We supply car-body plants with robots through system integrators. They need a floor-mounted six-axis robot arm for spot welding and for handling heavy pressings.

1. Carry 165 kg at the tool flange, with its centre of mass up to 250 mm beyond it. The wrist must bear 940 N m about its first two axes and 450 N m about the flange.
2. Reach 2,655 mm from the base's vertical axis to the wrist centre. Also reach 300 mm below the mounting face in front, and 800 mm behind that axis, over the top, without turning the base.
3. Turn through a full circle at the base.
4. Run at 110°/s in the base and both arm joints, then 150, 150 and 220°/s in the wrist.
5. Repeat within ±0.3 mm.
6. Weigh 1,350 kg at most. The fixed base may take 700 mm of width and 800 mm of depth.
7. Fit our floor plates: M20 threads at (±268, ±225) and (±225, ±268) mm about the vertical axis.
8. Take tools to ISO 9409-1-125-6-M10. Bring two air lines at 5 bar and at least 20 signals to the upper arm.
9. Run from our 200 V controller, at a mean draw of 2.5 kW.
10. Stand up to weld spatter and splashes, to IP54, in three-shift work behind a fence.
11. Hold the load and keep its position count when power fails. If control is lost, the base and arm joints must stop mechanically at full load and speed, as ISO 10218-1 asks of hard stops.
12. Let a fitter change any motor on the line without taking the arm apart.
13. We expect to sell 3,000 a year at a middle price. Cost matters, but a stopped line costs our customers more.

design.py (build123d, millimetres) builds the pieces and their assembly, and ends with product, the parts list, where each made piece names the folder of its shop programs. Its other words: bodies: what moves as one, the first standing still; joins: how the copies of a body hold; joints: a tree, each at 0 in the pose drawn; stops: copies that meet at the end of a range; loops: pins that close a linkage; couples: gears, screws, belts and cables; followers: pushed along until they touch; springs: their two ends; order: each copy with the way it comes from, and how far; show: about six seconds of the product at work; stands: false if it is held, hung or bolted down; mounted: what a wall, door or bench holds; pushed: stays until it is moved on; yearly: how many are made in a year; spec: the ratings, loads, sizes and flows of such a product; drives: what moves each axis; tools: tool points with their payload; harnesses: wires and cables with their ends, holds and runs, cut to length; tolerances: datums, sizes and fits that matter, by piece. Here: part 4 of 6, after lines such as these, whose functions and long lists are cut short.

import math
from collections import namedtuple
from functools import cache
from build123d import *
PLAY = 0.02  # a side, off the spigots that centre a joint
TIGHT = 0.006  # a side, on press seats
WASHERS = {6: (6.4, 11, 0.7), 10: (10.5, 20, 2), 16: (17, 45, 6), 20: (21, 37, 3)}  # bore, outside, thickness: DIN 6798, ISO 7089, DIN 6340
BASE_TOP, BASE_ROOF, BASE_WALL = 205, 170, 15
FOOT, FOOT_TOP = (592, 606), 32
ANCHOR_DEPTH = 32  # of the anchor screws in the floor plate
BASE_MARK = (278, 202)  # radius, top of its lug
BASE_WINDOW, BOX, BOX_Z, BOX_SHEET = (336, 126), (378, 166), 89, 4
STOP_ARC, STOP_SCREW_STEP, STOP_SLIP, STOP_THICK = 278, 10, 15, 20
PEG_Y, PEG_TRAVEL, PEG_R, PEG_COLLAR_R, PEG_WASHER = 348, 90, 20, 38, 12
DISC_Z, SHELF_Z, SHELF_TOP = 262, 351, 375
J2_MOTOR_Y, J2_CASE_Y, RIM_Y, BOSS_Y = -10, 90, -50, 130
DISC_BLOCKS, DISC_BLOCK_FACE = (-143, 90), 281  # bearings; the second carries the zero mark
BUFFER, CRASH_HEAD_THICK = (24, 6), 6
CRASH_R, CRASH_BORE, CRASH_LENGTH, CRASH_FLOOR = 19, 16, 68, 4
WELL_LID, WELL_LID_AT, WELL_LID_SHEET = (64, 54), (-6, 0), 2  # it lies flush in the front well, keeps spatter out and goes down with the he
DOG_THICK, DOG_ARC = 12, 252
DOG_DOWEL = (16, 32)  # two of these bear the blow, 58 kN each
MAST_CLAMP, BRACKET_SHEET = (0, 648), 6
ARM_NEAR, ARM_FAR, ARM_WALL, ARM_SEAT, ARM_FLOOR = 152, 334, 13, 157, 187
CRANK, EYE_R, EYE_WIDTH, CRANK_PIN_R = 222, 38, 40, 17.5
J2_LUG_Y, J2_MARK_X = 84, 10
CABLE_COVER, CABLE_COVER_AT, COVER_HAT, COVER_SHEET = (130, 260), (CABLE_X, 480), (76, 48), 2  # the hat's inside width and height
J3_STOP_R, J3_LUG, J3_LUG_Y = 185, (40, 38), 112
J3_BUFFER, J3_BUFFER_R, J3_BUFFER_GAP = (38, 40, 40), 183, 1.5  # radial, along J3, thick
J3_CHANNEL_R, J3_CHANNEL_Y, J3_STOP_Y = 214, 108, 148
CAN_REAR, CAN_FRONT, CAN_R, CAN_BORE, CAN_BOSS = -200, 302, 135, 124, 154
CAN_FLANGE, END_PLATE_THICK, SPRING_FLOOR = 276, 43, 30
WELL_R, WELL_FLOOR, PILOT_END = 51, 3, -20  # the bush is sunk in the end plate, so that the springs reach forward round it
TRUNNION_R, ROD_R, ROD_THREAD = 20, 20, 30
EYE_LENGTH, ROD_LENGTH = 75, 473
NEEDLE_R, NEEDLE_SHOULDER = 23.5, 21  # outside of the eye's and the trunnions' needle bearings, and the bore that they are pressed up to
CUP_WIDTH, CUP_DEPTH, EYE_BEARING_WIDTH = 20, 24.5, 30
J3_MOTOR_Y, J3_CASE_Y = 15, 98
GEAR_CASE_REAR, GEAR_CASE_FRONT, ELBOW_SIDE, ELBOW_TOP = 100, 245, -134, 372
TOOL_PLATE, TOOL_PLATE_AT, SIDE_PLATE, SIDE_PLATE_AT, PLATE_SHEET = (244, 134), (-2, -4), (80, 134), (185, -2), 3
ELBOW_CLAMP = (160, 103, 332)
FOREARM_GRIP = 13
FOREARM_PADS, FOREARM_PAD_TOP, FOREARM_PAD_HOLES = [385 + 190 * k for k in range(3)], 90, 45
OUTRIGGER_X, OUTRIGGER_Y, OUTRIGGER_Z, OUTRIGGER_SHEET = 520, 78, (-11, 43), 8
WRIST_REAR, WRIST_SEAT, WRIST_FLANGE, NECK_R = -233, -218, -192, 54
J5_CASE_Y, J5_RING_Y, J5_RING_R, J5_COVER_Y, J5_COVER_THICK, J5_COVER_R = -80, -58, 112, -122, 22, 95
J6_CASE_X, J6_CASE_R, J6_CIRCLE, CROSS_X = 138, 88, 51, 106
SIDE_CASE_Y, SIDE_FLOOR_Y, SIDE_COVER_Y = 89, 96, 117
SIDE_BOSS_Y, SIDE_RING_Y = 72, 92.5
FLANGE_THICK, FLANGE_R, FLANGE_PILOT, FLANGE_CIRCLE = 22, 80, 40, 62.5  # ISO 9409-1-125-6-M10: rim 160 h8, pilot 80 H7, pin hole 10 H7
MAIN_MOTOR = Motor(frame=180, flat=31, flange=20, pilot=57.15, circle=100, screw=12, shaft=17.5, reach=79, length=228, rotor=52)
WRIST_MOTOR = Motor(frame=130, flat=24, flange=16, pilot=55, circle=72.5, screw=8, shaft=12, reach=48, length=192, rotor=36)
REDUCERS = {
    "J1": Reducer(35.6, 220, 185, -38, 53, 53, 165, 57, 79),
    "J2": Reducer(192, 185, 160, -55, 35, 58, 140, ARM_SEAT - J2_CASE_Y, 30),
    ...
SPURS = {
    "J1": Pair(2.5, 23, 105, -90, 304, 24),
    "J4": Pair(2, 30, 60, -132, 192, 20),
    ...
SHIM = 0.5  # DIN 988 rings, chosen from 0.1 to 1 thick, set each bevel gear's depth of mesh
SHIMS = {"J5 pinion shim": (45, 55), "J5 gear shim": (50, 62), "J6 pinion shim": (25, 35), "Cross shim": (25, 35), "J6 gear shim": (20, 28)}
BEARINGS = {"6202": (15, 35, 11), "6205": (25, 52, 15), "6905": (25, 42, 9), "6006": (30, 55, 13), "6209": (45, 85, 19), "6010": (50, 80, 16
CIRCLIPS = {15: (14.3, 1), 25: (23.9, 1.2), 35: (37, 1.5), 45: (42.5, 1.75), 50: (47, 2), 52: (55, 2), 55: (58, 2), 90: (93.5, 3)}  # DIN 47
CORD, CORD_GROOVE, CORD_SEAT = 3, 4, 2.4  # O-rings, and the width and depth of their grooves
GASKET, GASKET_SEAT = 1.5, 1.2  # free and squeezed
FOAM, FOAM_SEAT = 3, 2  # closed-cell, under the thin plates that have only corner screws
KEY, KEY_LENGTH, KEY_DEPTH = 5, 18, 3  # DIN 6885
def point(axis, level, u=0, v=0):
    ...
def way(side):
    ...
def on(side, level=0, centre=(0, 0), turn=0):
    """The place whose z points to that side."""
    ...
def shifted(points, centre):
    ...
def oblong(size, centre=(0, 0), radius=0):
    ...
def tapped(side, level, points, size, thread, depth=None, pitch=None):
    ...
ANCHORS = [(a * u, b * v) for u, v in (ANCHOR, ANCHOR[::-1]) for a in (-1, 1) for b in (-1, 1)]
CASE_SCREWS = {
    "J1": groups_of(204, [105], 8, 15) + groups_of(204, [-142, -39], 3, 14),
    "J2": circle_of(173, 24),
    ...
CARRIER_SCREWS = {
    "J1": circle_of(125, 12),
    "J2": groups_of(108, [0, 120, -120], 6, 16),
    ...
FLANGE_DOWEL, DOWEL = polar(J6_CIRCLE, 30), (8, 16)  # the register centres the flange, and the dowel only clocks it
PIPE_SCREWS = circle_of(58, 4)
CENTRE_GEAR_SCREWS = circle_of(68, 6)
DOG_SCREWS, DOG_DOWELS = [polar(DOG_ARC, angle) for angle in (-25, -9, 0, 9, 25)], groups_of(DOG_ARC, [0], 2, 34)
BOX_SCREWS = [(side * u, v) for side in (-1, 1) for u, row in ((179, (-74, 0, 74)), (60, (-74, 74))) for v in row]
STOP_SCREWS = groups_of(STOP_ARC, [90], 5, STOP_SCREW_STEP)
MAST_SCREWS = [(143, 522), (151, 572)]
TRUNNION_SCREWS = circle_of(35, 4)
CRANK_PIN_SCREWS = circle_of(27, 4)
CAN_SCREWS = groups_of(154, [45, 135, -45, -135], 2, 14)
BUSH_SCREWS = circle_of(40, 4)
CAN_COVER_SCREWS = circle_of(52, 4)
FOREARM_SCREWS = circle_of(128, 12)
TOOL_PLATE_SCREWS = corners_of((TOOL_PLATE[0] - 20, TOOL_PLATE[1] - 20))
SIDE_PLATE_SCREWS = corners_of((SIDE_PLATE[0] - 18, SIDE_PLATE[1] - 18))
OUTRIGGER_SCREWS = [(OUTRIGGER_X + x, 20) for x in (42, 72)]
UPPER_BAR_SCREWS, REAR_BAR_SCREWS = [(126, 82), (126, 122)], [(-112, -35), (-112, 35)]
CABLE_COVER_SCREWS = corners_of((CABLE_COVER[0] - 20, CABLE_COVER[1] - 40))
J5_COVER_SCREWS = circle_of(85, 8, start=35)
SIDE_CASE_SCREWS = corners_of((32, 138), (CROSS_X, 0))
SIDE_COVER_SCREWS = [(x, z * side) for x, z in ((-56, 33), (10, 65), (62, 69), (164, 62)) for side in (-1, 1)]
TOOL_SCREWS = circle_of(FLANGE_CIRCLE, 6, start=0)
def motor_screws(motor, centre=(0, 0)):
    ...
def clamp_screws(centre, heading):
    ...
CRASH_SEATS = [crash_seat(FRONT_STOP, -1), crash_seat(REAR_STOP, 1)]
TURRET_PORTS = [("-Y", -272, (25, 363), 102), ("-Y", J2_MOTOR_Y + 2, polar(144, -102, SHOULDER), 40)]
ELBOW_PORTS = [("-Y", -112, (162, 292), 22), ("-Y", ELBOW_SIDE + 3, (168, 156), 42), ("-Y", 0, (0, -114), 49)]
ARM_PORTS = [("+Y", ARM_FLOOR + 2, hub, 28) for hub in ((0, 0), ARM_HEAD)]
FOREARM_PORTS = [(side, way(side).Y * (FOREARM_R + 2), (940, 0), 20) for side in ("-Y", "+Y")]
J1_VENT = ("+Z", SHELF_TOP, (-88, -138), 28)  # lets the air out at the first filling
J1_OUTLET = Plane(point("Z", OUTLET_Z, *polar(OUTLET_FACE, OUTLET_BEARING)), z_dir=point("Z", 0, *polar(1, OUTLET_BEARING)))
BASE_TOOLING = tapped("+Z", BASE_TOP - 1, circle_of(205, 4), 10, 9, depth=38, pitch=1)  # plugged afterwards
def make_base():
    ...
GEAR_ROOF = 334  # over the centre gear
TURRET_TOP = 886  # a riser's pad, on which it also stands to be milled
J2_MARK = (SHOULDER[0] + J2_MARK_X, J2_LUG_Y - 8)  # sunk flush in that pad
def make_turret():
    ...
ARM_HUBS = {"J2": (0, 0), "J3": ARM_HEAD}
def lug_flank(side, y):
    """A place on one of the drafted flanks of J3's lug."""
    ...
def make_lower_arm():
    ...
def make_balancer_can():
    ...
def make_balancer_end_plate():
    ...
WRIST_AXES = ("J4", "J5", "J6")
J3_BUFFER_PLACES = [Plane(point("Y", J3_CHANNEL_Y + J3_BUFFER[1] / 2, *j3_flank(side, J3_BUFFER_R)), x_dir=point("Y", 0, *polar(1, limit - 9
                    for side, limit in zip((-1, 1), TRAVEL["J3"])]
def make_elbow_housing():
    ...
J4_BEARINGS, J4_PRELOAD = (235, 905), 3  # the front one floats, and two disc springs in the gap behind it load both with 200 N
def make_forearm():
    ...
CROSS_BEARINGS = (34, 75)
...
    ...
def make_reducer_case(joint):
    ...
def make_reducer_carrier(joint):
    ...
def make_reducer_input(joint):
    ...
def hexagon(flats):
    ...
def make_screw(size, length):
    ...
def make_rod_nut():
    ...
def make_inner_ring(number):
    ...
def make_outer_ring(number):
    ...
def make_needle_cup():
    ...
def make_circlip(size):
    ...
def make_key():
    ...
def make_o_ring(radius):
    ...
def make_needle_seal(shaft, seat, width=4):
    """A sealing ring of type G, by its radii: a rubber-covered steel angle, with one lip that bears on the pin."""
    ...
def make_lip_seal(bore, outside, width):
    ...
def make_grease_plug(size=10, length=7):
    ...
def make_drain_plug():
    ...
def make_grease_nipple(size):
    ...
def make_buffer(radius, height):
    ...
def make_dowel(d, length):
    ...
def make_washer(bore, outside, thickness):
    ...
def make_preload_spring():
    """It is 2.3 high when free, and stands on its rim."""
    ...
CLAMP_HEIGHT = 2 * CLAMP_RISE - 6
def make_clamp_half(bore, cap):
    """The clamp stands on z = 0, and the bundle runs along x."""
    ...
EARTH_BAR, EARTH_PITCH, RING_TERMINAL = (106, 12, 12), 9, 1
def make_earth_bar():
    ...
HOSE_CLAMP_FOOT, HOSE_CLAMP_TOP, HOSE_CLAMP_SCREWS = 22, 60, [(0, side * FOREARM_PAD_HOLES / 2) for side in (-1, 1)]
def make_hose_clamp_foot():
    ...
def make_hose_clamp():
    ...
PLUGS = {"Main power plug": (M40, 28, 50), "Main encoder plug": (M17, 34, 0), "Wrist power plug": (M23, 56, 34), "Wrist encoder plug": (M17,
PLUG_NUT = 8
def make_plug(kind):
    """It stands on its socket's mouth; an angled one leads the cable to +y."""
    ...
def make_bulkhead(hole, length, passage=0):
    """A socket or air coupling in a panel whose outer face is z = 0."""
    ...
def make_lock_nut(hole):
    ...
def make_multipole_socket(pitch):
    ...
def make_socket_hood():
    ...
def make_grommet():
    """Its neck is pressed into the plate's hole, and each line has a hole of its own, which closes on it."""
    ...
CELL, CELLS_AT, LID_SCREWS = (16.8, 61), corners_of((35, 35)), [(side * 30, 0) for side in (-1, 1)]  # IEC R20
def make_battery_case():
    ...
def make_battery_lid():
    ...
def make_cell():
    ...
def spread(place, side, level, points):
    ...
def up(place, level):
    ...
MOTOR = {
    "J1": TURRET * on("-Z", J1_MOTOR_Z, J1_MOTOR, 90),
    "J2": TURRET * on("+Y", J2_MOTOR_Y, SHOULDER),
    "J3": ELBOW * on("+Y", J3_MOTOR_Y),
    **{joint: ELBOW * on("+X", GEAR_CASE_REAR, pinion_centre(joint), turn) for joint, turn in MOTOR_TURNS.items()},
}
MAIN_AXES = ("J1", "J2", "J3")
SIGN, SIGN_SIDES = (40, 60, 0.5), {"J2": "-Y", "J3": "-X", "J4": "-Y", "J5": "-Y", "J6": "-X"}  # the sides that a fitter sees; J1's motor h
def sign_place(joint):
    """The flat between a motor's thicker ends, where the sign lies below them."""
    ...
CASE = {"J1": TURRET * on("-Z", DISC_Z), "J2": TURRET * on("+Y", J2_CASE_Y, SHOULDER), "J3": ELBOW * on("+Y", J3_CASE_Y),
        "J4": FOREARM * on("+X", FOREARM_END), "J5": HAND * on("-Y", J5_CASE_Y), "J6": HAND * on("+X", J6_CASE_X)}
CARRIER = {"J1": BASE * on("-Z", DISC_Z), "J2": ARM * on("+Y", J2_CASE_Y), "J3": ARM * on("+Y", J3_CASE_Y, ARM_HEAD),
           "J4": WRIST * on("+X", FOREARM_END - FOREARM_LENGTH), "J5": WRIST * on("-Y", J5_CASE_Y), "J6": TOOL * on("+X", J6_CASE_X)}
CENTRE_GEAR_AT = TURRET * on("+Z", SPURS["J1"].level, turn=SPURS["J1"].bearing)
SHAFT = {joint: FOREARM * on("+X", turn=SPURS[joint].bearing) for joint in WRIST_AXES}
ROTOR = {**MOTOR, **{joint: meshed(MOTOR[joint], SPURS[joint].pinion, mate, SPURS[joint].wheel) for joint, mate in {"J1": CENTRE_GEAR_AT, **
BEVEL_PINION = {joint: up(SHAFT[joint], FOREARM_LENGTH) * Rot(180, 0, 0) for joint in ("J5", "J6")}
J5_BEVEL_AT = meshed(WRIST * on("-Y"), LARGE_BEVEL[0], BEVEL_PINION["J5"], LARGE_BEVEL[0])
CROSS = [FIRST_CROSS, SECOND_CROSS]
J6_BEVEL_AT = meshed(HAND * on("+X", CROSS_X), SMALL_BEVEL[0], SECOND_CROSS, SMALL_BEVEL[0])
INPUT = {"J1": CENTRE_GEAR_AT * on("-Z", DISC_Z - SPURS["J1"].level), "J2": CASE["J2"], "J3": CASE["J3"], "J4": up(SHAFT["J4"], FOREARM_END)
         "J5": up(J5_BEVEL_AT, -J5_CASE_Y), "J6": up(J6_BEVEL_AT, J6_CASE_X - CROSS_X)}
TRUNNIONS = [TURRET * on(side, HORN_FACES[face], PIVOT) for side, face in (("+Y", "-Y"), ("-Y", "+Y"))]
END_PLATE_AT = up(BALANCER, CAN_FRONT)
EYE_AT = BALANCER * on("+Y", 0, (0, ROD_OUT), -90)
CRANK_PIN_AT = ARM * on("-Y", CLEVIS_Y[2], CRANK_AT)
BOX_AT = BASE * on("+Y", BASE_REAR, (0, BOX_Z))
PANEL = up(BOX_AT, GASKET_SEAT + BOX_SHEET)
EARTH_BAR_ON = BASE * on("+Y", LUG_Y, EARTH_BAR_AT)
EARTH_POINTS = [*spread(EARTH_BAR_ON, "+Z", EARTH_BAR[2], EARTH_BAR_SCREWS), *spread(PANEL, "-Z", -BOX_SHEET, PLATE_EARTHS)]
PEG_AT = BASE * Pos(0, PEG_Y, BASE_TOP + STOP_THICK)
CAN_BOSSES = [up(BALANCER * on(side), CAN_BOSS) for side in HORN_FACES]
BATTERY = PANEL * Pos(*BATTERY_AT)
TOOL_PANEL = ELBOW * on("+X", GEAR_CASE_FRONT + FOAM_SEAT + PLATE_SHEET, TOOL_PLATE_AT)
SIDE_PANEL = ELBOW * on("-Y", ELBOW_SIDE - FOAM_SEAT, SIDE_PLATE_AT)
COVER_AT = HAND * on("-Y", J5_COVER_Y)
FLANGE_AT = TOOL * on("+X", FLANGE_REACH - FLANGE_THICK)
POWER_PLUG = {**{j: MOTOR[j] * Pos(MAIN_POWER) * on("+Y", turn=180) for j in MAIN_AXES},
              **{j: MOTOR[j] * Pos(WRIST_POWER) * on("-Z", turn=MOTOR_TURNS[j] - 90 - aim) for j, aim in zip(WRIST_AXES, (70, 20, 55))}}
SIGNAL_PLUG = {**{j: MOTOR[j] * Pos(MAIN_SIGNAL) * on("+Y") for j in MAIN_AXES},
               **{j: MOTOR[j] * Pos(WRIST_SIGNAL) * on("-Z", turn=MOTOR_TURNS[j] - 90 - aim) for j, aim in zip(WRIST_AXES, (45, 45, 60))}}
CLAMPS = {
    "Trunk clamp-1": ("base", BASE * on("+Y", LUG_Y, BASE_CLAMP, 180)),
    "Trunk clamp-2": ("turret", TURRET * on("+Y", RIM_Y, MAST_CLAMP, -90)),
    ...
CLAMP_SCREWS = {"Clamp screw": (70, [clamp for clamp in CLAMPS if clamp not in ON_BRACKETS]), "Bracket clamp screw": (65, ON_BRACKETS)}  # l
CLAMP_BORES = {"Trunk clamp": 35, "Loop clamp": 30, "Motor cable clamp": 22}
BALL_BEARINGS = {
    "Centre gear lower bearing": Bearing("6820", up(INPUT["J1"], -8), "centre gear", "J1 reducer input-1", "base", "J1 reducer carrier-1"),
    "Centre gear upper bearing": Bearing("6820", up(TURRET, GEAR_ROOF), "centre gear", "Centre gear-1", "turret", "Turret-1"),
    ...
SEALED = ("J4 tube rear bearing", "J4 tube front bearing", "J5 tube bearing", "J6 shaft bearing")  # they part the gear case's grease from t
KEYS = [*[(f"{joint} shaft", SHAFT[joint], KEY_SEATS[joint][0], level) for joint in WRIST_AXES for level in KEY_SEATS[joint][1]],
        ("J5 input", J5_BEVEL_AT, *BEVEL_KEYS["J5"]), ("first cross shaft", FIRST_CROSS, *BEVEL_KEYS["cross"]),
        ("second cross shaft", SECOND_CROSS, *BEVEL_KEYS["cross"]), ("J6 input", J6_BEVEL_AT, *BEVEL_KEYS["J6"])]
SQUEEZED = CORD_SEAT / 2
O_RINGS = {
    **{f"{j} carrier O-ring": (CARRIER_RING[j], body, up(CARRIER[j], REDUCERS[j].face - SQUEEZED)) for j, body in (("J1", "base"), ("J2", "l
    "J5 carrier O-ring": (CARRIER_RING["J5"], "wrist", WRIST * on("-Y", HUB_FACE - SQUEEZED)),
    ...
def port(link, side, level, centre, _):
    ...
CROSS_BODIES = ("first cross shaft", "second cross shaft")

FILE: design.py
SMALL_PARTS = {
    "Grease nipple": [*[("turret", port(TURRET, *p)) for p in TURRET_PORTS], *[("elbow", port(ELBOW, *p)) for p in ELBOW_PORTS[1:]], ("elbow", port(FOREARM, *FOREARM_PORTS[0]))],
    "Pivot nipple": [*[("turret", place * on("-Z", -TRUNNION_HEAD)) for place in TRUNNIONS], ("lower arm", CRANK_PIN_AT * on("-Z", -CRANK_PIN_HEAD))],
    "Bush nipple": [("balancer", END_PLATE_AT * on("+Z", WELL_FLOOR + BUSH_FLANGE, BUSH_NIPPLE))],
    "Grease plug": [("elbow", port(ELBOW, *ELBOW_PORTS[0])), ("elbow", port(FOREARM, *FOREARM_PORTS[1])), *[("lower arm", port(ARM, *p)) for p in ARM_PORTS],
                    ("tilting housing", up(COVER_AT, J5_COVER_THICK)), ("tilting housing", up(HAND * J6_OUTLET.location, -0.5))],
    "Drain plug": [("turret", port(TURRET, *J1_VENT))],
    "Outlet plug": [("base", up(BASE * J1_OUTLET.location, -1))],
    "Base plug": [("base", BASE * Pos(hole.at)) for hole in BASE_TOOLING],
    **{name: [("turret", up(TURRET * seat.location, level)) for seat in CRASH_SEATS]
       for name, level in (("J2 crash tube", 0), ("J2 crash head", CRASH_LENGTH), ("J2 buffer", CRASH_LENGTH + CRASH_HEAD_THICK))},
    "J2 well lid": [("turret", up(TURRET * CRASH_SEATS[0].location, CRASH_LENGTH - WELL_LID_SHEET))],
    "J3 buffer": [("elbow", ELBOW * place.location) for place in J3_BUFFER_PLACES],
    "Motor sign": [("turret" if joint == "J2" else "elbow", sign_place(joint)) for joint in SIGN_SIDES],
    "Anchor washer": [("base", place) for place in spread(BASE, "+Z", FOOT_TOP - 2, ANCHORS[:4])],
    "Forearm washer": [("elbow", place) for place in spread(FOREARM, "+X", GEAR_CASE_FRONT + FOREARM_GRIP, FOREARM_SCREWS)],
    "Earth washer": [("base", place) for place in EARTH_POINTS],
    "Stop plate washer": [("base", place) for place in spread(BASE, "+Z", BASE_TOP + STOP_THICK, STOP_SCREWS)],
    "Dog dowel": [("turret", place) for place in spread(TURRET, "-Z", DISC_Z - DOG_THICK + DOG_DOWEL[1], DOG_DOWELS)],
    "Preload spring": [("elbow", FOREARM * on("+X", J4_BEARINGS[1] - J4_PRELOAD)), ("elbow", FOREARM * on("-X", J4_BEARINGS[1]))],
    "J5 pinion shim": [("J5 shaft", up(BEVEL_PINION["J5"], level)) for level in (199 - SHIM, -WRIST_SEAT)],
    "J5 gear shim": [("J5 input", up(J5_BEVEL_AT, 46 - SHIM))],
    "J6 pinion shim": [("J6 shaft", up(BEVEL_PINION["J6"], 34 - SHIM))],
    "Cross shim": [(body, up(place, level)) for level in (CROSS_BEARINGS[0] - SHIM, SPURS["cross"].level + SPURS["cross"].width) for body, place in zip(CROSS_BODIES, CROSS)],
    "J6 gear shim": [("J6 input", up(J6_BEVEL_AT, 38 - SHIM))],
}


def on_washers(name, size):
    return [up(place, WASHERS[size][2]) for _, place in SMALL_PARTS[name]]

# Zero marks in pairs from J1 to J6: the copy that each is bonded to, and its place.
ZERO_MARKS = [
    ("Base-1", BASE * on("+Z", BASE_MARK[1], (BASE_MARK[0], 0), 90)),
    ("Turret-1", TURRET * on("+Y", DISC_BLOCK_FACE, (0, DISC_Z + 6))),
    ("Turret-1", TURRET * on("+Z", TURRET_TOP - MARK_FLAT, J2_MARK)),
    ("Lower arm-1", ARM * on("-Y", J2_LUG_Y, (J2_MARK_X, 235))),
    ("Lower arm-1", ARM * lug_flank("-Z", J3_LUG_Y + 7).location),
    ("Elbow housing-1", ELBOW * on("-Z", -J3_STOP_R - J3_LUG[1] / 2, (0, J3_CHANNEL_Y - 9))),
    ("J4 reducer case-1", CASE["J4"] * on("-X", MARK_FLAT - REDUCERS["J4"].outside, (0, REDUCERS["J4"].flange - 7))),
    ("Wrist body-1", WRIST * on("-Y", J4_MARK[1], (J4_MARK[0], 0), 90)),
    ("Wrist body-1", WRIST * on("-Y", J5_MARK[1], (J5_MARK[0], 0), 90)),
    ("Tilting housing-1", HAND * on("-X", MARK_FLAT - J5_RING_R, (J5_CASE_Y + 10, 0), 90)),
    ("J6 reducer case-1", CASE["J6"] * on("-X", MARK_FLAT - J6_CASE_R, (0, REDUCERS["J6"].flange - 7))),
    ("Tool flange-1", FLANGE_AT * on("-X", MARK_FLAT - FLANGE_R, (0, 2))),
]

# Socket cap screws, class 12.9, by name; those in aluminium are tightened as class 8.8.
# They go in with thread lock, except the earth screws, which have serrated washers, the tool screws and those of the battery case.
Screws = namedtuple("Screws", "size length body places")
SCREWS = {
    # One at each corner, drawn up to 140 kN: an emergency stop lifts 25 kN of that, and friction holds three times J1's peak torque.
    "Anchor screw": Screws(20, WASHERS[20][2] + FOOT_TOP - 2 + ANCHOR_DEPTH, "base", on_washers("Anchor washer", 20)),
    "Cable pipe screw": Screws(6, 16, "base", spread(BASE, "+Z", PIPE_Z + PIPE_FLANGE, PIPE_SCREWS)),
    "J1 carrier screw": Screws(16, 100, "base", spread(BASE, "+Z", BASE_TOP + J1_CARRIER_GRIP, CARRIER_SCREWS["J1"])),
    "Stop plate screw": Screws(16, 50, "base", on_washers("Stop plate washer", 16)),
    "Peg screw": Screws(16, 35, "stop peg", [PEG_AT * on("-Z", PEG_FOOT - PEG_WASHER)]),
    "Connector plate screw": Screws(6, 14, "base", spread(PANEL, "+Z", 0, BOX_SCREWS)),
    "Socket screw": Screws(4, 14, "base", spread(PANEL, "+Z", 4, PANEL_SCREWS)),
    "Earth bar screw": Screws(6, 25, "base", on_washers("Earth washer", 6)[:2]),
    "Earth screw": Screws(6, 8, "base", [up(place, RING_TERMINAL) for place in on_washers("Earth washer", 6)[2:]]),
    "Battery case screw": Screws(5, 14, "base", spread(PANEL, "+Z", 0, BATTERY_SCREWS)),
    "Battery lid screw": Screws(4, 16, "base", spread(BATTERY, "+Z", 12, LID_SCREWS)),
    "Centre gear screw": Screws(8, 30, "centre gear", spread(CENTRE_GEAR_AT, "+Z", 15, CENTRE_GEAR_SCREWS)),
    "J1 case screw": Screws(16, 70, "turret", spread(TURRET, "+Z", DISC_Z + 46, CASE_SCREWS["J1"])),
    "Dog screw": Screws(12, 30, "turret", spread(TURRET, "-Z", DISC_Z - DOG_THICK, DOG_SCREWS)),
    "Crash tube screw with thread lock": Screws(10, 20, "turret", [up(place, CRASH_FLOOR) for _, place in SMALL_PARTS["J2 crash tube"]]),
    "Mast screw": Screws(8, 20, "turret", spread(TURRET, "-Y", RIM_Y - BRACKET_SHEET, MAST_SCREWS)),
    "Trunnion screw": Screws(8, 20, "turret", [p for place in TRUNNIONS for p in spread(place, "-Z", 6 - TRUNNION_HEAD, TRUNNION_SCREWS)]),
    **{f"{j} case screw": Screws(CASE_SCREW[j], length, body, spread(CASE[j], "+Z", CASE_GRIP[j], CASE_SCREWS[j]))
       for j, length, body in (("J2", 55, "turret"), ("J3", 55, "elbow"), ("J4", 55, "elbow"), ("J5", 45, "tilting housing"), ("J6", 55, "tilting housing"))},
    **{f"{j} carrier screw": Screws(16, 55, "lower arm", spread(ARM, "+Y", ARM_FLOOR, shifted(CARRIER_SCREWS[j], hub))) for j, hub in ARM_HUBS.items()},
    "J4 carrier screw": Screws(12, 45, "wrist", spread(WRIST, "+X", WRIST_FLANGE, CARRIER_SCREWS["J4"])),
    "J5 carrier screw": Screws(12, 75, "wrist", spread(CARRIER["J5"], "+Z", REDUCERS["J5"].face, CARRIER_SCREWS["J5"])),
    "J6 carrier screw": Screws(8, 30, "flange", spread(FLANGE_AT, "+Z", FLANGE_GRIP, CARRIER_SCREWS["J6"])),
    **{f"{j} motor screw": Screws(12, 40, "elbow" if j == "J3" else "turret", spread(MOTOR[j], "-Z", -MAIN_MOTOR.flange, motor_screws(MAIN_MOTOR))) for j in MAIN_AXES},
    **{f"{j} motor screw": Screws(8, 30, "elbow", spread(MOTOR[j], "-Z", -WRIST_MOTOR.flange, motor_screws(WRIST_MOTOR))) for j in WRIST_AXES},
    **{f"{j} draw bolt": Screws(8, length, f"{j} rotor", [up(ROTOR[j], pinion_sizes(j)[3])]) for j, length in (("J1", 90), ("J4", 70), ("J5", 30), ("J6", 25))},
    "Balancer pin screw": Screws(6, 16, "lower arm", spread(CRANK_PIN_AT, "-Z", -CRANK_PIN_HEAD, CRANK_PIN_SCREWS)),
    "End plate screw": Screws(12, 45, "balancer", spread(END_PLATE_AT, "+Z", END_PLATE_THICK - 16, CAN_SCREWS)),
    "Guide bush screw": Screws(6, 25, "balancer", spread(END_PLATE_AT, "+Z", WELL_FLOOR + BUSH_FLANGE, BUSH_SCREWS)),
    "Balancer cover screw": Screws(6, 12, "balancer", spread(BALANCER, "-Z", CAN_REAR - PLATE_SHEET, CAN_COVER_SCREWS)),
    "Forearm screw": Screws(10, 35, "elbow", on_washers("Forearm washer", 10)),
    "Tool plate screw": Screws(5, 14, "elbow", spread(TOOL_PANEL, "+Z", 0, TOOL_PLATE_SCREWS)),
    "Side plate screw": Screws(5, 14, "elbow", spread(SIDE_PANEL, "+Z", PLATE_SHEET, SIDE_PLATE_SCREWS)),
    "Outrigger screw": Screws(8, 20, "elbow", spread(FOREARM, "+Y", OUTRIGGER_Y + OUTRIGGER_SHEET, OUTRIGGER_SCREWS)),
    "Upper bar screw": Screws(6, 16, "elbow", spread(ELBOW, "+Z", ELBOW_CLAMP[2] + BRACKET_SHEET, UPPER_BAR_SCREWS)),
    "Rear bar screw": Screws(6, 16, "elbow", spread(ELBOW, "-Y", J3_MOTOR_Y - BRACKET_SHEET, REAR_BAR_SCREWS)),
    "Cable cover screw": Screws(6, 12, "lower arm", spread(ARM, "+Y", ARM_FAR + COVER_SHEET, shifted(CABLE_COVER_SCREWS, CABLE_COVER_AT))),
    "Hose clamp screw": Screws(10, 60, "elbow", spread(FOREARM, "+Z", FOREARM_PAD_TOP + HOSE_CLAMP_TOP - 12, [(x, y) for x in FOREARM_PADS[::2] for _, y in HOSE_CLAMP_SCREWS])),
    "Wrist cover screw": Screws(6, 25, "tilting housing", spread(COVER_AT, "+Z", COVER_GRIP, J5_COVER_SCREWS)),
    "Gear case screw": Screws(8, 30, "tilting housing", spread(HAND, "+Y", SIDE_COVER_Y - 10, SIDE_CASE_SCREWS)),
    "Gear cover screw": Screws(5, 12, "tilting housing", spread(HAND, "+Y", SIDE_COVER_Y + GASKET_SEAT + PLATE_SHEET, SIDE_COVER_SCREWS)),
    "Tool screw": Screws(10, 30, "flange", spread(FLANGE_AT, "+Z", FLANGE_THICK + 16, TOOL_SCREWS)),  # finger-tight, ready for a tool plate 16 thick
}


def screws(name):
    size, length, _, places = SCREWS[name]
    return [place * make_screw(size, length) for place in places]


def inner_ring(name):
    return BALL_BEARINGS[name].place * make_inner_ring(BALL_BEARINGS[name].number)


def outer_ring(name):
    return BALL_BEARINGS[name].place * make_outer_ring(BALL_BEARINGS[name].number)


def o_ring(name):
    return O_RINGS[name][2] * make_o_ring(O_RINGS[name][0])


def clamps(name, cap=False):
    return [place * make_clamp_half(CLAMP_BORES[name], cap) for copy, (_, place) in CLAMPS.items() if copy.startswith(name)]


def screws_in_clamps(name):
    length, held = CLAMP_SCREWS[name]
    return [p * make_screw(6, length) for clamp in held for p in spread(CLAMPS[clamp][1], "+Z", CLAMP_HEIGHT, clamp_screws((0, 0), 0))]


def small_parts(name, shape):
    return [place * shape for _, place in SMALL_PARTS[name]]


if __name__ == "__main__":
    assembly = Compound(children=[
        BASE * make_base(),  # Base-1
        up(BASE, PIPE_Z) * make_cable_pipe(),  # Cable pipe-1
        up(BOX_AT, (GASKET_SEAT - GASKET) / 2) * make_connector_gasket(),  # Connector gasket-1
        up(PANEL, -BOX_SHEET) * make_connector_plate(),  # Connector plate-1
        up(BASE, BASE_TOP) * make_j1_stop_plate(),  # J1 stop plate-1
        PEG_AT * make_j1_stop_peg(),  # J1 stop peg-1
        up(PEG_AT, PEG_COLLAR) * sleeve(PEG_R - 0.5, *PEG_BUFFER),  # J1 buffer-1
        PEG_AT * on("-Z", PEG_FOOT) * make_peg_washer(),  # Peg washer-1
        CENTRE_GEAR_AT * make_centre_gear(),  # Centre gear-1
        TURRET * make_turret(),  # Turret-1
        up(TURRET, DISC_Z - DOG_THICK) * make_j1_dog(),  # J1 dog-1
        TURRET * on("-Y", RIM_Y) * make_cable_mast(),  # Cable mast-1
        ROTOR["J1"] * make_j1_pinion(),  # J1 pinion-1
        ARM * make_lower_arm(),  # Lower arm-1
        ARM * Pos(point("Y", ARM_FAR, *CABLE_COVER_AT)) * make_cable_cover(),  # Cable cover-1
        BALANCER * make_balancer_can(),  # Balancer can-1
        END_PLATE_AT * make_balancer_end_plate(),  # Balancer end plate-1
        BALANCER * on("-Z", CAN_REAR) * make_balancer_cover(),  # Balancer cover-1
        up(END_PLATE_AT, WELL_FLOOR) * make_guide_bush(),  # Guide bush-1
        up(BALANCER, SEAT_Z) * make_balancer_rod(),  # Balancer rod-1
        up(BALANCER, SEAT_Z) * make_spring_seat(),  # Spring seat-1
        up(BALANCER, SEAT_Z - SEAT_THICK - NUT_THICK) * make_rod_nut(),  # Rod nut-1
        up(BALANCER, SPRING_Z) * make_outer_spring(),  # Outer spring-1
        up(BALANCER, SPRING_Z) * make_middle_spring(),  # Middle spring-1
        up(BALANCER, SPRING_Z) * make_inner_spring(),  # Inner spring-1
        EYE_AT * make_rod_eye(),  # Rod eye-1
        up(EYE_AT, -EYE_BEARING_WIDTH / 2) * sleeve(CRANK_PIN_R + PLAY, NEEDLE_R, EYE_BEARING_WIDTH),  # Eye bearing-1
        up(EYE_AT, EYE_BEARING_WIDTH / 2) * make_lip_seal(35, 47, 4.5),  # Eye seal-1
        up(EYE_AT * on("-Z"), EYE_WIDTH / 2 - 4.5) * make_needle_seal(CRANK_PIN_R, NEEDLE_SHOULDER),  # Eye shoulder seal-1
        EYE_AT * Pos(LOCK_PIN_AT - EYE_LENGTH, 0, -EYE_WIDTH / 2) * sleeve(1.8, LOCK_PIN / 2 + PLAY, EYE_WIDTH),  # Eye lock pin-1
        CRANK_PIN_AT * make_balancer_pin(),  # Balancer pin-1
        *[place * make_balancer_trunnion() for place in TRUNNIONS],  # Balancer trunnion
        *[up(place, -CUP_DEPTH) * sleeve(TRUNNION_R + PLAY, NEEDLE_R, CUP_WIDTH) for place in CAN_BOSSES],  # Trunnion bearing
        *[up(place, CUP_WIDTH - CUP_DEPTH) * make_needle_seal(TRUNNION_R, NEEDLE_R) for place in CAN_BOSSES],  # Trunnion seal
        ELBOW * make_elbow_housing(),  # Elbow housing-1
        up(TOOL_PANEL, -PLATE_SHEET) * make_tool_plate(),  # Tool plate-1
        SIDE_PANEL * make_side_plate(),  # Side plate-1
        up(TOOL_PANEL, -PLATE_SHEET - (FOAM + FOAM_SEAT) / 2) * make_tool_plate_gasket(),  # Tool plate gasket-1
        up(SIDE_PANEL, -(FOAM + FOAM_SEAT) / 2) * make_side_plate_gasket(),  # Side plate gasket-1
        up(ELBOW, ELBOW_CLAMP[2]) * make_upper_tie_bar(),  # Upper tie bar-1
        ELBOW * on("-Y", J3_MOTOR_Y) * make_rear_tie_bar(),  # Rear tie bar-1
        FOREARM * make_forearm(),  # Forearm-1
        FOREARM * make_cable_outrigger(),  # Cable outrigger-1
        ROTOR["J4"] * make_j4_pinion(),  # J4 pinion-1
        ROTOR["J5"] * make_j5_pinion(),  # J5 pinion-1
        ROTOR["J6"] * make_j6_pinion(),  # J6 pinion-1
        up(SHAFT["J4"], SPURS["J4"].level) * make_j4_wheel(),  # J4 wheel-1
        up(SHAFT["J5"], SPURS["J5"].level) * make_j5_wheel(),  # J5 wheel-1
        up(SHAFT["J6"], SPURS["J6"].level) * make_j6_wheel(),  # J6 wheel-1
        SHAFT["J4"] * make_j4_drive_tube(),  # J4 drive tube-1
        SHAFT["J5"] * make_j5_drive_tube(),  # J5 drive tube-1
        SHAFT["J6"] * make_j6_drive_shaft(),  # J6 drive shaft-1
        WRIST * make_wrist_body(),  # Wrist body-1
        BEVEL_PINION["J5"] * make_j5_bevel_pinion(),  # J5 bevel pinion-1
        BEVEL_PINION["J6"] * make_j6_bevel_pinion(),  # J6 bevel pinion-1
        J5_BEVEL_AT * make_j5_bevel_gear(),  # J5 bevel gear-1
        *[place * make_cross_bevel_shaft() for place in CROSS],  # Cross bevel shaft
        *[up(place, CROSS_BEARINGS[1] - SPACER_LENGTH) * make_bearing_spacer() for place in CROSS],  # Bearing spacer
        *[up(place, SPURS["cross"].level) * make_cross_gear() for place in CROSS],  # Cross gear
        J6_BEVEL_AT * make_j6_bevel_gear(),  # J6 bevel gear-1
        HAND * make_tilting_housing(),  # Tilting housing-1
        HAND * make_wrist_gear_case(),  # Wrist gear case-1
        HAND * on("+Y", SIDE_COVER_Y - (GASKET - GASKET_SEAT) / 2) * make_gear_cover_gasket(),  # Gear cover gasket-1
        HAND * on("+Y", SIDE_COVER_Y + GASKET_SEAT) * make_wrist_gear_cover(),  # Wrist gear cover-1
        COVER_AT * make_wrist_cover(),  # Wrist cover-1
        FLANGE_AT * make_tool_flange(),  # Tool flange-1
        FLANGE_AT * Pos(*FLANGE_DOWEL, -DOWEL[1] / 2) * make_dowel(*DOWEL),  # Flange dowel-1
        *[place * make_zero_mark() for _, place in ZERO_MARKS],  # Zero mark
        *[MOTOR[j] * make_motor_stator(MAIN_MOTOR) for j in MAIN_AXES],  # Main motor stator
        *[ROTOR[j] * make_motor_rotor(MAIN_MOTOR) for j in MAIN_AXES],  # Main motor rotor
        *[MOTOR[j] * make_motor_bearing(MAIN_MOTOR, "front") for j in MAIN_AXES],  # Main motor front bearing
        *[MOTOR[j] * make_motor_bearing(MAIN_MOTOR, "rear") for j in MAIN_AXES],  # Main motor rear bearing
        *[MOTOR[j] * make_motor_brake(MAIN_MOTOR) for j in MAIN_AXES],  # Main motor brake
        *[up(MOTOR[j], -MAIN_MOTOR.length) * make_encoder() for j in MAIN_AXES],  # Main motor encoder
        *[MOTOR[j] * make_main_encoder_cap() for j in MAIN_AXES],  # Main motor cap
        *[MOTOR[j] * make_motor_stator(WRIST_MOTOR) for j in WRIST_AXES],  # Wrist motor stator
        *[ROTOR[j] * make_motor_rotor(WRIST_MOTOR) for j in WRIST_AXES],  # Wrist motor rotor
        *[MOTOR[j] * make_motor_bearing(WRIST_MOTOR, "front") for j in WRIST_AXES],  # Wrist motor front bearing
        *[MOTOR[j] * make_motor_bearing(WRIST_MOTOR, "rear") for j in WRIST_AXES],  # Wrist motor rear bearing
        *[MOTOR[j] * make_motor_brake(WRIST_MOTOR) for j in WRIST_AXES],  # Wrist motor brake
        *[up(MOTOR[j], -WRIST_MOTOR.length) * make_encoder() for j in WRIST_AXES],  # Wrist motor encoder
        *[MOTOR[j] * make_wrist_encoder_cap() for j in WRIST_AXES],  # Wrist motor cap
        CASE["J1"] * make_reducer_case("J1"),  # J1 reducer case-1
        CARRIER["J1"] * make_reducer_carrier("J1"),  # J1 reducer carrier-1
        INPUT["J1"] * make_reducer_input("J1"),  # J1 reducer input-1
        CASE["J2"] * make_reducer_case("J2"),  # J2 reducer case-1
        CARRIER["J2"] * make_reducer_carrier("J2"),  # J2 reducer carrier-1
        INPUT["J2"] * make_reducer_input("J2"),  # J2 reducer input-1
        CASE["J3"] * make_reducer_case("J3"),  # J3 reducer case-1
        CARRIER["J3"] * make_reducer_carrier("J3"),  # J3 reducer carrier-1
        INPUT["J3"] * make_reducer_input("J3"),  # J3 reducer input-1
        CASE["J4"] * make_reducer_case("J4"),  # J4 reducer case-1
        CARRIER["J4"] * make_reducer_carrier("J4"),  # J4 reducer carrier-1
        INPUT["J4"] * make_reducer_input("J4"),  # J4 reducer input-1
        CASE["J5"] * make_reducer_case("J5"),  # J5 reducer case-1
        CARRIER["J5"] * make_reducer_carrier("J5"),  # J5 reducer carrier-1
        INPUT["J5"] * make_reducer_input("J5"),  # J5 reducer input-1
        CASE["J6"] * make_reducer_case("J6"),  # J6 reducer case-1
        CARRIER["J6"] * make_reducer_carrier("J6"),  # J6 reducer carrier-1
        INPUT["J6"] * make_reducer_input("J6"),  # J6 reducer input-1
        inner_ring("Centre gear lower bearing"),  # Centre gear lower bearing inner ring-1
        outer_ring("Centre gear lower bearing"),  # Centre gear lower bearing outer ring-1
        inner_ring("Centre gear upper bearing"),  # Centre gear upper bearing inner ring-1
        outer_ring("Centre gear upper bearing"),  # Centre gear upper bearing outer ring-1
        inner_ring("J4 tube rear bearing"),  # J4 tube rear bearing inner ring-1
        outer_ring("J4 tube rear bearing"),  # J4 tube rear bearing outer ring-1
        inner_ring("J4 tube front bearing"),  # J4 tube front bearing inner ring-1
        outer_ring("J4 tube front bearing"),  # J4 tube front bearing outer ring-1
        inner_ring("J5 tube bearing"),  # J5 tube bearing inner ring-1
        outer_ring("J5 tube bearing"),  # J5 tube bearing outer ring-1
        inner_ring("J6 shaft bearing"),  # J6 shaft bearing inner ring-1
        outer_ring("J6 shaft bearing"),  # J6 shaft bearing outer ring-1
        inner_ring("J5 pinion front bearing"),  # J5 pinion front bearing inner ring-1
        outer_ring("J5 pinion front bearing"),  # J5 pinion front bearing outer ring-1
        inner_ring("J5 pinion rear bearing"),  # J5 pinion rear bearing inner ring-1
        outer_ring("J5 pinion rear bearing"),  # J5 pinion rear bearing outer ring-1
        inner_ring("J6 pinion front bearing"),  # J6 pinion front bearing inner ring-1
        outer_ring("J6 pinion front bearing"),  # J6 pinion front bearing outer ring-1
        inner_ring("J5 gear bearing"),  # J5 gear bearing inner ring-1
        outer_ring("J5 gear bearing"),  # J5 gear bearing outer ring-1
        inner_ring("First cross head bearing"),  # First cross head bearing inner ring-1
        outer_ring("First cross head bearing"),  # First cross head bearing outer ring-1
        inner_ring("First cross tail bearing"),  # First cross tail bearing inner ring-1
        outer_ring("First cross tail bearing"),  # First cross tail bearing outer ring-1
        inner_ring("Second cross head bearing"),  # Second cross head bearing inner ring-1
        outer_ring("Second cross head bearing"),  # Second cross head bearing outer ring-1
        inner_ring("Second cross tail bearing"),  # Second cross tail bearing inner ring-1
        outer_ring("Second cross tail bearing"),  # Second cross tail bearing outer ring-1
        inner_ring("J5 support bearing"),  # J5 support bearing inner ring-1
        outer_ring("J5 support bearing"),  # J5 support bearing outer ring-1
        up(SHAFT["J5"], STEADY_AT) * make_steady_bush(),  # Steady bush-1
        up(BEVEL_PINION["J5"], 90) * make_needle_cup(),  # Needle bearing cup-1
        up(BEVEL_PINION["J5"], 91.1) * sleeve(12.5 + PLAY / 2, 15 - PLAY, 17.8),  # Needle bearing needles-1
        *[place * Pos(radius, 0, level) * make_key() for _, place, radius, level in KEYS],  # Parallel key
        up(SHAFT["J6"], SPURS["J6"].level - 1) * make_circlip(15),  # J6 wheel circlip-1
        up(SHAFT["J4"], J4_BEARINGS[1] + 16) * make_circlip(50),  # J4 tube circlip-1
        up(BEVEL_PINION["J5"], SHIM - WRIST_SEAT) * make_circlip(45),  # J5 pinion circlip-1
        *[up(place, SPURS["cross"].level + SPURS["cross"].width + SHIM) * make_circlip(25) for place in CROSS],  # Cross gear circlip
        *[up(place, CROSS_BEARINGS[1] + 15) * make_circlip(52) for place in CROSS],  # Cross bearing circlip
        SHAFT["J4"] * on("-Z", SPURS["J4"].level) * make_circlip(WHEEL_CIRCLIPS["J4"]),  # J5 bearing circlip-1
        SHAFT["J5"] * on("-Z", SPURS["J5"].level) * make_circlip(WHEEL_CIRCLIPS["J5"]),  # J6 bearing circlip-1
        HAND * on("+Y", SUPPORT_CLIP_Y) * make_circlip(90),  # J5 support circlip-1
        TURRET * on("-Z", GEAR_ROOF + 29) * make_lip_seal(90, 115, 12),  # Cable pipe seal-1
        HAND * on("+Y", SIDE_BOSS_Y) * make_lip_seal(70, 85, 8),  # J5 support seal-1
        *[up(place, -SQUEEZED) * make_o_ring(MOTOR_RING) for place in MOTOR.values()],  # Motor O-ring
        o_ring("J1 carrier O-ring"),  # J1 carrier O-ring-1
        o_ring("J2 carrier O-ring"),  # J2 carrier O-ring-1
        o_ring("J3 carrier O-ring"),  # J3 carrier O-ring-1
        o_ring("J4 carrier O-ring"),  # J4 carrier O-ring-1
        o_ring("J5 carrier O-ring"),  # J5 carrier O-ring-1
        o_ring("J1 case O-ring"),  # J1 case O-ring-1
        o_ring("Wrist cover O-ring"),  # Wrist cover O-ring-1
        o_ring("Cable pipe O-ring"),  # Cable pipe O-ring-1
        o_ring("Forearm O-ring"),  # Forearm O-ring-1
        o_ring("Gear case O-ring"),  # Gear case O-ring-1
        o_ring("J6 case O-ring"),  # J6 case O-ring-1
        o_ring("J2 case O-ring"),  # J2 case O-ring-1

        o_ring("J3 case O-ring"),  # J3 case O-ring-1
        o_ring("J4 case O-ring"),  # J4 case O-ring-1
        *small_parts("Grease nipple", make_grease_nipple(10)),  # Grease nipple
        *small_parts("Pivot nipple", make_grease_nipple(10)),  # Pivot nipple
        *small_parts("Bush nipple", make_grease_nipple(6)),  # Bush nipple
        *small_parts("Grease plug", make_grease_plug()),  # Grease plug
        *small_parts("Drain plug", make_drain_plug()),  # Drain plug
        *small_parts("Outlet plug", make_grease_plug(16, 10)),  # Outlet plug
        *small_parts("Base plug", make_grease_plug()),  # Base plug
        *small_parts("J2 crash tube", make_j2_crash_tube()),  # J2 crash tube
        *small_parts("J2 crash head", make_j2_crash_head()),  # J2 crash head
        *small_parts("J2 well lid", make_j2_well_lid()),  # J2 well lid
        *small_parts("J2 buffer", make_buffer(*BUFFER)),  # J2 buffer
        *small_parts("J3 buffer", plate(oblong(J3_BUFFER[:2], radius=3), [], J3_BUFFER[2])),  # J3 buffer
        *small_parts("Motor sign", plate(oblong(SIGN[:2], radius=2), [], SIGN[2])),  # Motor sign
        *small_parts("Anchor washer", make_washer(*WASHERS[20])),  # Anchor washer
        *small_parts("Forearm washer", make_washer(*WASHERS[10])),  # Forearm washer
        *small_parts("Earth washer", make_washer(*WASHERS[6])),  # Earth washer
        *small_parts("Stop plate washer", make_washer(*WASHERS[16])),  # Stop plate washer
        *small_parts("Dog dowel", make_dowel(DOG_DOWEL[0] + 2 * TIGHT, DOG_DOWEL[1])),  # Dog dowel
        *small_parts("Preload spring", make_preload_spring()),  # Preload spring
        *small_parts("J5 pinion shim", make_washer(*SHIMS["J5 pinion shim"], SHIM)),  # J5 pinion shim
        *small_parts("J5 gear shim", make_washer(*SHIMS["J5 gear shim"], SHIM)),  # J5 gear shim
        *small_parts("J6 pinion shim", make_washer(*SHIMS["J6 pinion shim"], SHIM)),  # J6 pinion shim
        *small_parts("Cross shim", make_washer(*SHIMS["Cross shim"], SHIM)),  # Cross shim
        *small_parts("J6 gear shim", make_washer(*SHIMS["J6 gear shim"], SHIM)),  # J6 gear shim
        *clamps("Trunk clamp"),  # Trunk clamp
        *clamps("Trunk clamp", cap=True),  # Trunk clamp cap
        *clamps("Loop clamp"),  # Loop clamp
        *clamps("Loop clamp", cap=True),  # Loop clamp cap
        *clamps("Motor cable clamp"),  # Motor cable clamp
        *clamps("Motor cable clamp", cap=True),  # Motor cable clamp cap
        *screws_in_clamps("Clamp screw"),  # Clamp screw
        *screws_in_clamps("Bracket clamp screw"),  # Bracket clamp screw
        *[FOREARM * Pos(x, 0, FOREARM_PAD_TOP) * make_hose_clamp_foot() for x in FOREARM_PADS[::2]],  # Hose clamp foot
        *[FOREARM * Pos(x, 0, FOREARM_PAD_TOP) * make_hose_clamp() for x in FOREARM_PADS[::2]],  # Hose clamp
        EARTH_BAR_ON * make_earth_bar(),  # Earth bar-1
        PANEL * Pos(*POWER_SOCKET) * make_multipole_socket(SOCKET_PITCH[POWER_SOCKET]),  # Power socket-1
        PANEL * Pos(*SIGNAL_SOCKET) * make_multipole_socket(SOCKET_PITCH[SIGNAL_SOCKET]),  # Signal socket-1
        PANEL * Pos(*USER_INLET) * make_bulkhead(25, 22),  # User inlet-1
        *[PANEL * Pos(*p) * make_bulkhead(16, 30, 5) for p in AIR_INLETS],  # Air inlet
        *[TOOL_PANEL * Pos(*p) * make_bulkhead(25, 24) for p in (TOOL_SOCKET, USER_SOCKET)],  # Tool socket
        *[TOOL_PANEL * Pos(*p) * make_bulkhead(16, 38, 5) for p in AIR_OUTLETS],  # Air outlet
        *[p * make_lock_nut(25) for p in spread(PANEL, "-Z", -BOX_SHEET, [USER_INLET]) + spread(TOOL_PANEL, "-Z", -PLATE_SHEET, [TOOL_SOCKET, USER_SOCKET])],  # Socket nut
        *[p * make_lock_nut(16) for p in spread(PANEL, "-Z", -BOX_SHEET, AIR_INLETS) + spread(TOOL_PANEL, "-Z", -PLATE_SHEET, AIR_OUTLETS)],  # Air fitting nut
        *[p * plate(hexagon(7), [((0, 0), 4)], 3.2) for p in spread(PANEL, "-Z", -BOX_SHEET, PANEL_SCREWS)],  # Socket screw nut
        TOOL_PANEL * Pos(*USER_SOCKET) * make_socket_hood(),  # Socket hood-1
        TOOL_PANEL * Pos(*TOOL_GROMMET) * make_grommet(),  # Grommet-1
        BATTERY * make_battery_case(),  # Battery case-1
        BATTERY * make_battery_lid(),  # Battery lid-1
        *[BATTERY * Pos(*p, 6 - CELL[1]) * make_cell() for p in CELLS_AT],  # Backup cell
        *[POWER_PLUG[j] * make_plug("Main power plug") for j in MAIN_AXES],  # Main power plug
        *[SIGNAL_PLUG[j] * make_plug("Main encoder plug") for j in MAIN_AXES],  # Main encoder plug
        *[POWER_PLUG[j] * make_plug("Wrist power plug") for j in WRIST_AXES],  # Wrist power plug
        *[SIGNAL_PLUG[j] * make_plug("Wrist encoder plug") for j in WRIST_AXES],  # Wrist encoder plug
        *screws("Anchor screw"),  # Anchor screw
        *screws("Cable pipe screw"),  # Cable pipe screw
        *screws("J1 carrier screw"),  # J1 carrier screw
        *screws("Stop plate screw"),  # Stop plate screw
        *screws("Peg screw"),  # Peg screw
        *screws("Connector plate screw"),  # Connector plate screw
        *screws("Earth bar screw"),  # Earth bar screw
        *screws("Socket screw"),  # Socket screw
        *screws("Earth screw"),  # Earth screw
        *screws("Battery case screw"),  # Battery case screw
        *screws("Battery lid screw"),  # Battery lid screw
        *screws("Centre gear screw"),  # Centre gear screw
        *screws("J1 case screw"),  # J1 case screw
        *screws("Dog screw"),  # Dog screw
        *screws("Crash tube screw with thread lock"),  # Crash tube screw with thread lock
        *screws("Mast screw"),  # Mast screw
        *screws("Trunnion screw"),  # Trunnion screw
        *screws("J2 case screw"),  # J2 case screw
        *screws("J3 case screw"),  # J3 case screw
        *screws("J4 case screw"),  # J4 case screw
        *screws("J5 case screw"),  # J5 case screw
        *screws("J6 case screw"),  # J6 case screw
        *screws("J2 carrier screw"),  # J2 carrier screw
        *screws("J3 carrier screw"),  # J3 carrier screw
        *screws("J4 carrier screw"),  # J4 carrier screw
        *screws("J5 carrier screw"),  # J5 carrier screw
        *screws("J6 carrier screw"),  # J6 carrier screw
        *screws("J1 motor screw"),  # J1 motor screw
        *screws("J2 motor screw"),  # J2 motor screw
        *screws("J3 motor screw"),  # J3 motor screw
        *screws("J4 motor screw"),  # J4 motor screw
        *screws("J5 motor screw"),  # J5 motor screw
        *screws("J6 motor screw"),  # J6 motor screw
        *screws("J1 draw bolt"),  # J1 draw bolt
        *screws("J4 draw bolt"),  # J4 draw bolt
        *screws("J5 draw bolt"),  # J5 draw bolt
        *screws("J6 draw bolt"),  # J6 draw bolt
        *screws("Balancer pin screw"),  # Balancer pin screw
        *screws("End plate screw"),  # End plate screw
        *screws("Guide bush screw"),  # Guide bush screw
        *screws("Balancer cover screw"),  # Balancer cover screw
        *screws("Forearm screw"),  # Forearm screw
        *screws("Tool plate screw"),  # Tool plate screw
        *screws("Side plate screw"),  # Side plate screw
        *screws("Outrigger screw"),  # Outrigger screw
        *screws("Upper bar screw"),  # Upper bar screw
        *screws("Rear bar screw"),  # Rear bar screw
        *screws("Cable cover screw"),  # Cable cover screw
        *screws("Hose clamp screw"),  # Hose clamp screw
        *screws("Wrist cover screw"),  # Wrist cover screw
        *screws("Gear case screw"),  # Gear case screw
        *screws("Gear cover screw"),  # Gear cover screw
        *screws("Tool screw"),  # Tool screw
    ])


# ================================================================ Pieces
YELLOW, GREY, BLACK = "#f0c814 paint", "#5a5558 paint", "#1e1c1e paint"
IRON, DUCTILE, ALUMINIUM = "cast iron", "ductile iron", "aluminium A356"  # the aluminium castings are solution-treated and aged to T6
GEAR_STEEL, ALLOY, C45, SHEET, PLATE = "case-hardening steel 16MnCr5", "alloy steel 42CrMo4", "steel C45", "steel DC01", "mild steel S235"
STOP_STEEL, SPRING_BAR = "structural steel S355", ("spring steel", "blackened steel")
MADE = {
    "Base": (IRON, GREY),
    **dict.fromkeys(["Turret", "Lower arm", "Balancer can", "Balancer end plate", "Wrist body", "Tilting housing"], (DUCTILE, YELLOW)),
    **dict.fromkeys(["Elbow housing", "Forearm", "Wrist gear case", "Wrist cover"], (ALUMINIUM, YELLOW)),
    **dict.fromkeys(["Centre gear", "J1 pinion", "J4 pinion", "J5 pinion", "J6 pinion", "J4 wheel", "J5 wheel", "J6 wheel", "Cross gear",
                     "J5 bevel pinion", "J5 bevel gear", "J6 bevel pinion", "Cross bevel shaft", "J6 bevel gear"], (GEAR_STEEL, "steel")),
    **dict.fromkeys(["J4 drive tube", "J5 drive tube", "J6 drive shaft", "Bearing spacer"], (C45, "steel")),
    **dict.fromkeys(["Balancer trunnion", "Balancer pin"], (GEAR_STEEL, "blackened steel")),
    **dict.fromkeys(["Spring seat", "Tool flange"], (ALLOY, "blackened steel")),
    "Cable pipe": (C45, "#8c8a90 paint"),
    "Balancer rod": (ALLOY, "chrome"),
    "Rod eye": (C45, "blackened steel"),
    "Guide bush": ("phosphor bronze", "bronze"),
    **dict.fromkeys(["Outer spring", "Inner spring"], SPRING_BAR),
    "Connector plate": (PLATE, GREY),
    **dict.fromkeys(["Balancer cover", "Tool plate", "Side plate", "Wrist gear cover"], (SHEET, YELLOW)),
    "J1 dog": (STOP_STEEL, YELLOW),
    **dict.fromkeys(["Cable mast", "Cable outrigger"], (PLATE, YELLOW)),
    **dict.fromkeys(["Gear cover gasket", "Connector gasket"], ("rubber NBR", "black rubber")),
    "J1 stop plate": (STOP_STEEL, GREY),
    "J1 stop peg": (ALLOY, "blackened steel"),
    "Middle spring": SPRING_BAR,
    "Steady bush": ("phosphor bronze", "bronze"),
    "Zero mark": ("stainless steel 304", "steel"),
    "Peg washer": (STOP_STEEL, "blackened steel"),
    **dict.fromkeys(["Tool plate gasket", "Side plate gasket"], ("foam", "black rubber")),
    **dict.fromkeys(["Upper tie bar", "Rear tie bar"], (PLATE, BLACK)),
    "Cable cover": (SHEET, YELLOW),
    "J2 crash tube": (STOP_STEEL, "blackened steel"),
    "J2 crash head": (ALLOY, "blackened steel"),
    "J2 well lid": (SHEET, YELLOW),
}
MOTOR_UNITS = {  # catalogue name, size, cap's finish, grams of each part
    "Main motor": ("AC servo motor 5.5 kW, 30 N m at 33 A standing, 3600 rpm at most, 200 V, with 35 N m brake and absolute encoder", MAIN_MOTOR, "#c81420 plastic", (15400, 8000, None, None, 2600, 300, 600)),
    "Wrist motor": ("AC servo motor 2.5 kW, 12 N m at 14 A standing, 3800 rpm at most, 200 V, with 12 N m brake and absolute encoder", WRIST_MOTOR, "black plastic", (6700, 3000, None, None, 1200, 300, 200)),
}
MOTOR_PARTS = ("stator", "rotor", "front bearing", "rear bearing", "brake", "encoder", "cap")
REDUCER_UNITS = {  # rated N m, grams of case, carrier and input
    "J1": (3920, (30000, 46000, 3000)), "J2": (4410, (20000, 44000, 1600)), "J3": (4000, (15000, 32000, 1400)),
    "J4": (1100, (4800, 8000, 900)), "J5": (1225, (6800, 6200, 350)), "J6": (600, (4200, 4700, 300)),
}
REDUCER_PARTS = ("case", "carrier", "input")
SPEEDS = {"J1": 110, "J2": 110, "J3": 110, "J4": 150, "J5": 150, "J6": 220}
# The reducers set the drives' ratings, which are mean torques for their life. At 85% the motors give J2 4900 and J3 4700 N m without end.
# With the arm stretched and the payload 250 beyond the flange, the balancer leaves J2 4390 N m to hold, and J3 holds 4100; at the wrist's limit of 940 N m, 4570 and 4280.
RATED = {joint: rated for joint, (rated, _) in REDUCER_UNITS.items()}


def bought(name, material, finish, grams=None, holes=(), **more):
    threads = [{"male": False, "d": h.d, "pitch": h.pitch, "from": list(h.at), "to": list(h.at - way(h.side) * h.thread)} for h in holes if h.thread]
    return {"bought": name, "material": material, "finish": finish, **({"grams": grams} if grams else {}), **({"threads": threads} if threads else {}), **more}


def thread(d, pitch, start, end, male=True):
    return {"male": male, "d": d, "pitch": pitch, "from": [0, 0, start], "to": [0, 0, end]}


def circlip(size):
    return bought(f"{'bore circlip DIN 472' if CIRCLIPS[size][0] > size else 'shaft circlip DIN 471'} {size} x {CIRCLIPS[size][1]}", "spring steel", "blackened steel", flexible=True)


pieces = {name: {"folder": name.lower().replace(" ", "_"), "material": material, "finish": finish} for name, (material, finish) in MADE.items()}
pieces["Balancer rod"]["threads"] = [thread(ROD_THREAD, ROD_PITCH, -ROD_TAIL, -5), thread(ROD_THREAD, ROD_PITCH, ROD_LENGTH + 5, ROD_LENGTH + ROD_NOSE)]
pieces["Rod eye"]["threads"] = [{"male": False, "d": ROD_THREAD, "pitch": ROD_PITCH, "from": [-EYE_LENGTH, 0, 0], "to": [ROD_NOSE + 3 - EYE_LENGTH, 0, 0]}]
for unit, (title, motor, cap, grams) in MOTOR_UNITS.items():
    for part, weight in zip(MOTOR_PARTS, grams):
        material, finish = {"stator": ("steel", BLACK), "encoder": ("aluminium", "aluminium"), "cap": ("PA6-GF30", cap)}.get(part, ("steel", "steel"))
        pieces[f"{unit} {part}"] = bought(title, material, finish, weight, tapped("+Z", motor.reach, [(0, 0)], 8, 22) * (part == "rotor"))
for plug, title, grams, holder, mouth, side in (
    ("Main power plug", "angled M40 motor plug, 6 pins, 600 V 70 A", 260, "Main motor stator", MAIN_POWER, "+Y"),
    ("Main encoder plug", "M17 encoder plug, 8 pins, screened", 45, "Main motor cap", MAIN_SIGNAL, "+Y"),
    ("Wrist power plug", "angled M23 motor plug, 6 pins, 600 V 28 A", 110, "Wrist motor stator", WRIST_POWER, "-Z"),
    ("Wrist encoder plug", "angled M17 encoder plug, 8 pins, screened", 50, "Wrist motor cap", WRIST_SIGNAL, "-Z"),
):
    size = {"d": 2 * PLUGS[plug][0], "pitch": 1.5 if PLUGS[plug][0] == M40 else 1}
    pieces[plug] = bought(title, "zinc", "black plastic", grams, threads=[thread(**size, start=-PLUG_NUT, end=0, male=False)])
    pieces[holder]["threads"] = [{"male": True, **size, "from": list(mouth), "to": list(Vector(mouth) - way(side) * PLUG_NUT)}]
for joint, (rated, grams) in REDUCER_UNITS.items():
    title = f"{'hollow ' * (joint in ('J1', 'J4'))}cycloidal reducer {REDUCERS[joint].ratio} to 1, {rated} N m, with angular-contact main bearings and lip seal"
    for part, finish, weight, holes in zip(REDUCER_PARTS, ("blackened steel", "steel", "steel"), grams, (case_holes(joint), carrier_holes(joint), SUN_HOLES * (joint == "J1"))):
        pieces[f"{joint} reducer {part}"] = bought(title, "hardened steel", finish, weight, holes)
for name, bearing in BALL_BEARINGS.items():
    for ring in ("inner ring", "outer ring"):
        pieces[f"{name} {ring}"] = bought("deep-groove ball bearing {} C3, {} x {} x {}".format(bearing.number + "-2RS" * (name in SEALED), *BEARINGS[bearing.number]), "bearing steel", "steel")
pieces |= {name: {"bought": f"ISO4762 M{s.size}x{s.length}", "finish": "zinc steel" if name == "Tool screw" else "blackened steel"} for name, s in SCREWS.items()}
pieces |= {name: {"bought": f"ORING {2 * radius - CORD:g}x{CORD}", "material": "rubber NBR"} for name, (radius, *_) in {**O_RINGS, "Motor O-ring": (MOTOR_RING,)}.items()}
pieces |= {name: bought(f"lower half of a cable clamp DIN 3015, bore {bore}", "PP", "black plastic") for name, bore in CLAMP_BORES.items()}
pieces |= {f"{name} cap": bought(f"upper half of a cable clamp DIN 3015, bore {bore}, with steel cover plate", "PP", "black plastic") for name, bore in CLAMP_BORES.items()}
pieces |= {name: bought(f"shim ring DIN 988 {bore} x {outside} x {SHIM}", "steel", "steel") for name, (bore, outside) in SHIMS.items()}
pieces |= {
    **{name: {"bought": f"ISO4762 M6x{length}"} for name, (length, _) in CLAMP_SCREWS.items()},
    "Socket screw nut": {"bought": "ISO4032 M4"},
    "Rod nut": bought("all-metal lock nut M30x2", "steel", "steel", threads=[thread(ROD_THREAD, ROD_PITCH, 0, NUT_THICK, male=False)]),
    "Eye lock pin": bought("slotted spring pin ISO 8752 6 x 40", "spring steel", "blackened steel"),
    "Anchor washer": {"bought": "ISO7089 M20", "finish": "blackened steel"},  # 300 HV
    "Forearm washer": {"bought": "ISO7089 M10", "finish": "blackened steel"},  # 300 HV
    "Earth washer": bought("serrated lock washer DIN 6798 A M6", "spring steel", "zinc steel"),
    "Stop plate washer": bought("hardened clamping washer DIN 6340 M16, 17 x 45 x 6", "steel", "blackened steel"),
    "Dog dowel": bought("hardened dowel pin {} m6 x {}, steel, ISO 8734".format(*DOG_DOWEL), "hardened steel", "steel"),
    "Flange dowel": {"bought": f"ISO2338 {DOWEL[0]}x{DOWEL[1]}"},
    "Preload spring": bought("bearing preload disc spring 79.5 x 55.5 x 0.8, 2.3 high", "spring steel", "blackened steel", flexible=True),
    "Eye bearing": bought("needle roller bearing RNA6906, 35 x 47 x 30, static rating 63 kN", "bearing steel", "steel", 135),
    "Eye seal": bought("rotary shaft seal 35 x 47 x 4.5, type A, nbr", "rubber NBR", "black rubber", 8),
    "Eye shoulder seal": bought("needle bearing seal G 35 x 42 x 4, nbr", "rubber NBR", "black rubber", 4),
    "Trunnion bearing": bought("drawn-cup needle roller bearing HK4020, 40 x 47 x 20, static rating 52 kN", "bearing steel", "steel", 54),
    "Trunnion seal": bought("needle bearing seal G 40 x 47 x 4, nbr", "rubber NBR", "black rubber", 4),
    "Needle bearing cup": bought("caged needle roller bearing, 25 x 32 x 20", "steel", "steel", 18),
    "Needle bearing needles": bought("caged needle roller bearing, 25 x 32 x 20", "bearing steel", "steel", 15),
    "Parallel key": bought(f"parallel key DIN6885 A {KEY} x {KEY} x {KEY_LENGTH}", C45, "steel"),
    "J6 wheel circlip": circlip(15),
    "Cross gear circlip": circlip(25),
    "J5 pinion circlip": circlip(45),
    "J4 tube circlip": circlip(50),
    "Cross bearing circlip": circlip(52),
    "J5 bearing circlip": circlip(WHEEL_CIRCLIPS["J4"]),
    "J6 bearing circlip": circlip(WHEEL_CIRCLIPS["J5"]),
    "J5 support circlip": circlip(90),
    "Cable pipe seal": bought("rotary shaft seal 90 x 115 x 12, type A, nbr", "rubber NBR", "black rubber", 70),
    "J5 support seal": bought("rotary shaft seal 70 x 85 x 8, type A, nbr", "rubber NBR", "black rubber", 28),
    **dict.fromkeys(["Grease nipple", "Pivot nipple"], bought("grease nipple M10x1, DIN 71412 A", "steel", "blackened steel", threads=[thread(10, 1, 0, -5.5)])),
    "Bush nipple": bought("grease nipple M6x1, DIN 71412 A", "steel", "blackened steel", threads=[thread(6, 1, 0, -5.5)]),
    "Drain plug": bought("hexagon screw plug DIN 910 M10x1 with sealing ring", "steel", "blackened steel", threads=[thread(10, 1, 0, -7)]),
    **dict.fromkeys(["Grease plug", "Base plug"], bought("taper screw plug DIN906 M10x1", "steel", "blackened steel", threads=[thread(10, 1, 0, -7)])),
    "Outlet plug": bought("taper screw plug DIN906 M16x1.5", "steel", "blackened steel", threads=[thread(16, 1.5, 0, -10)]),
    "J2 buffer": bought(f"polyurethane buffer pad {2 * BUFFER[0]} x {BUFFER[1]}, 95 Shore A", "rubber", "black rubber", 13),
    "J3 buffer": bought("polyurethane buffer block {} x {} x {}, 95 Shore A".format(*J3_BUFFER), "rubber", "black rubber", 75),
    "J1 buffer": bought("polyurethane buffer sleeve 39 x 54 x 38", "rubber", "black rubber", 50),
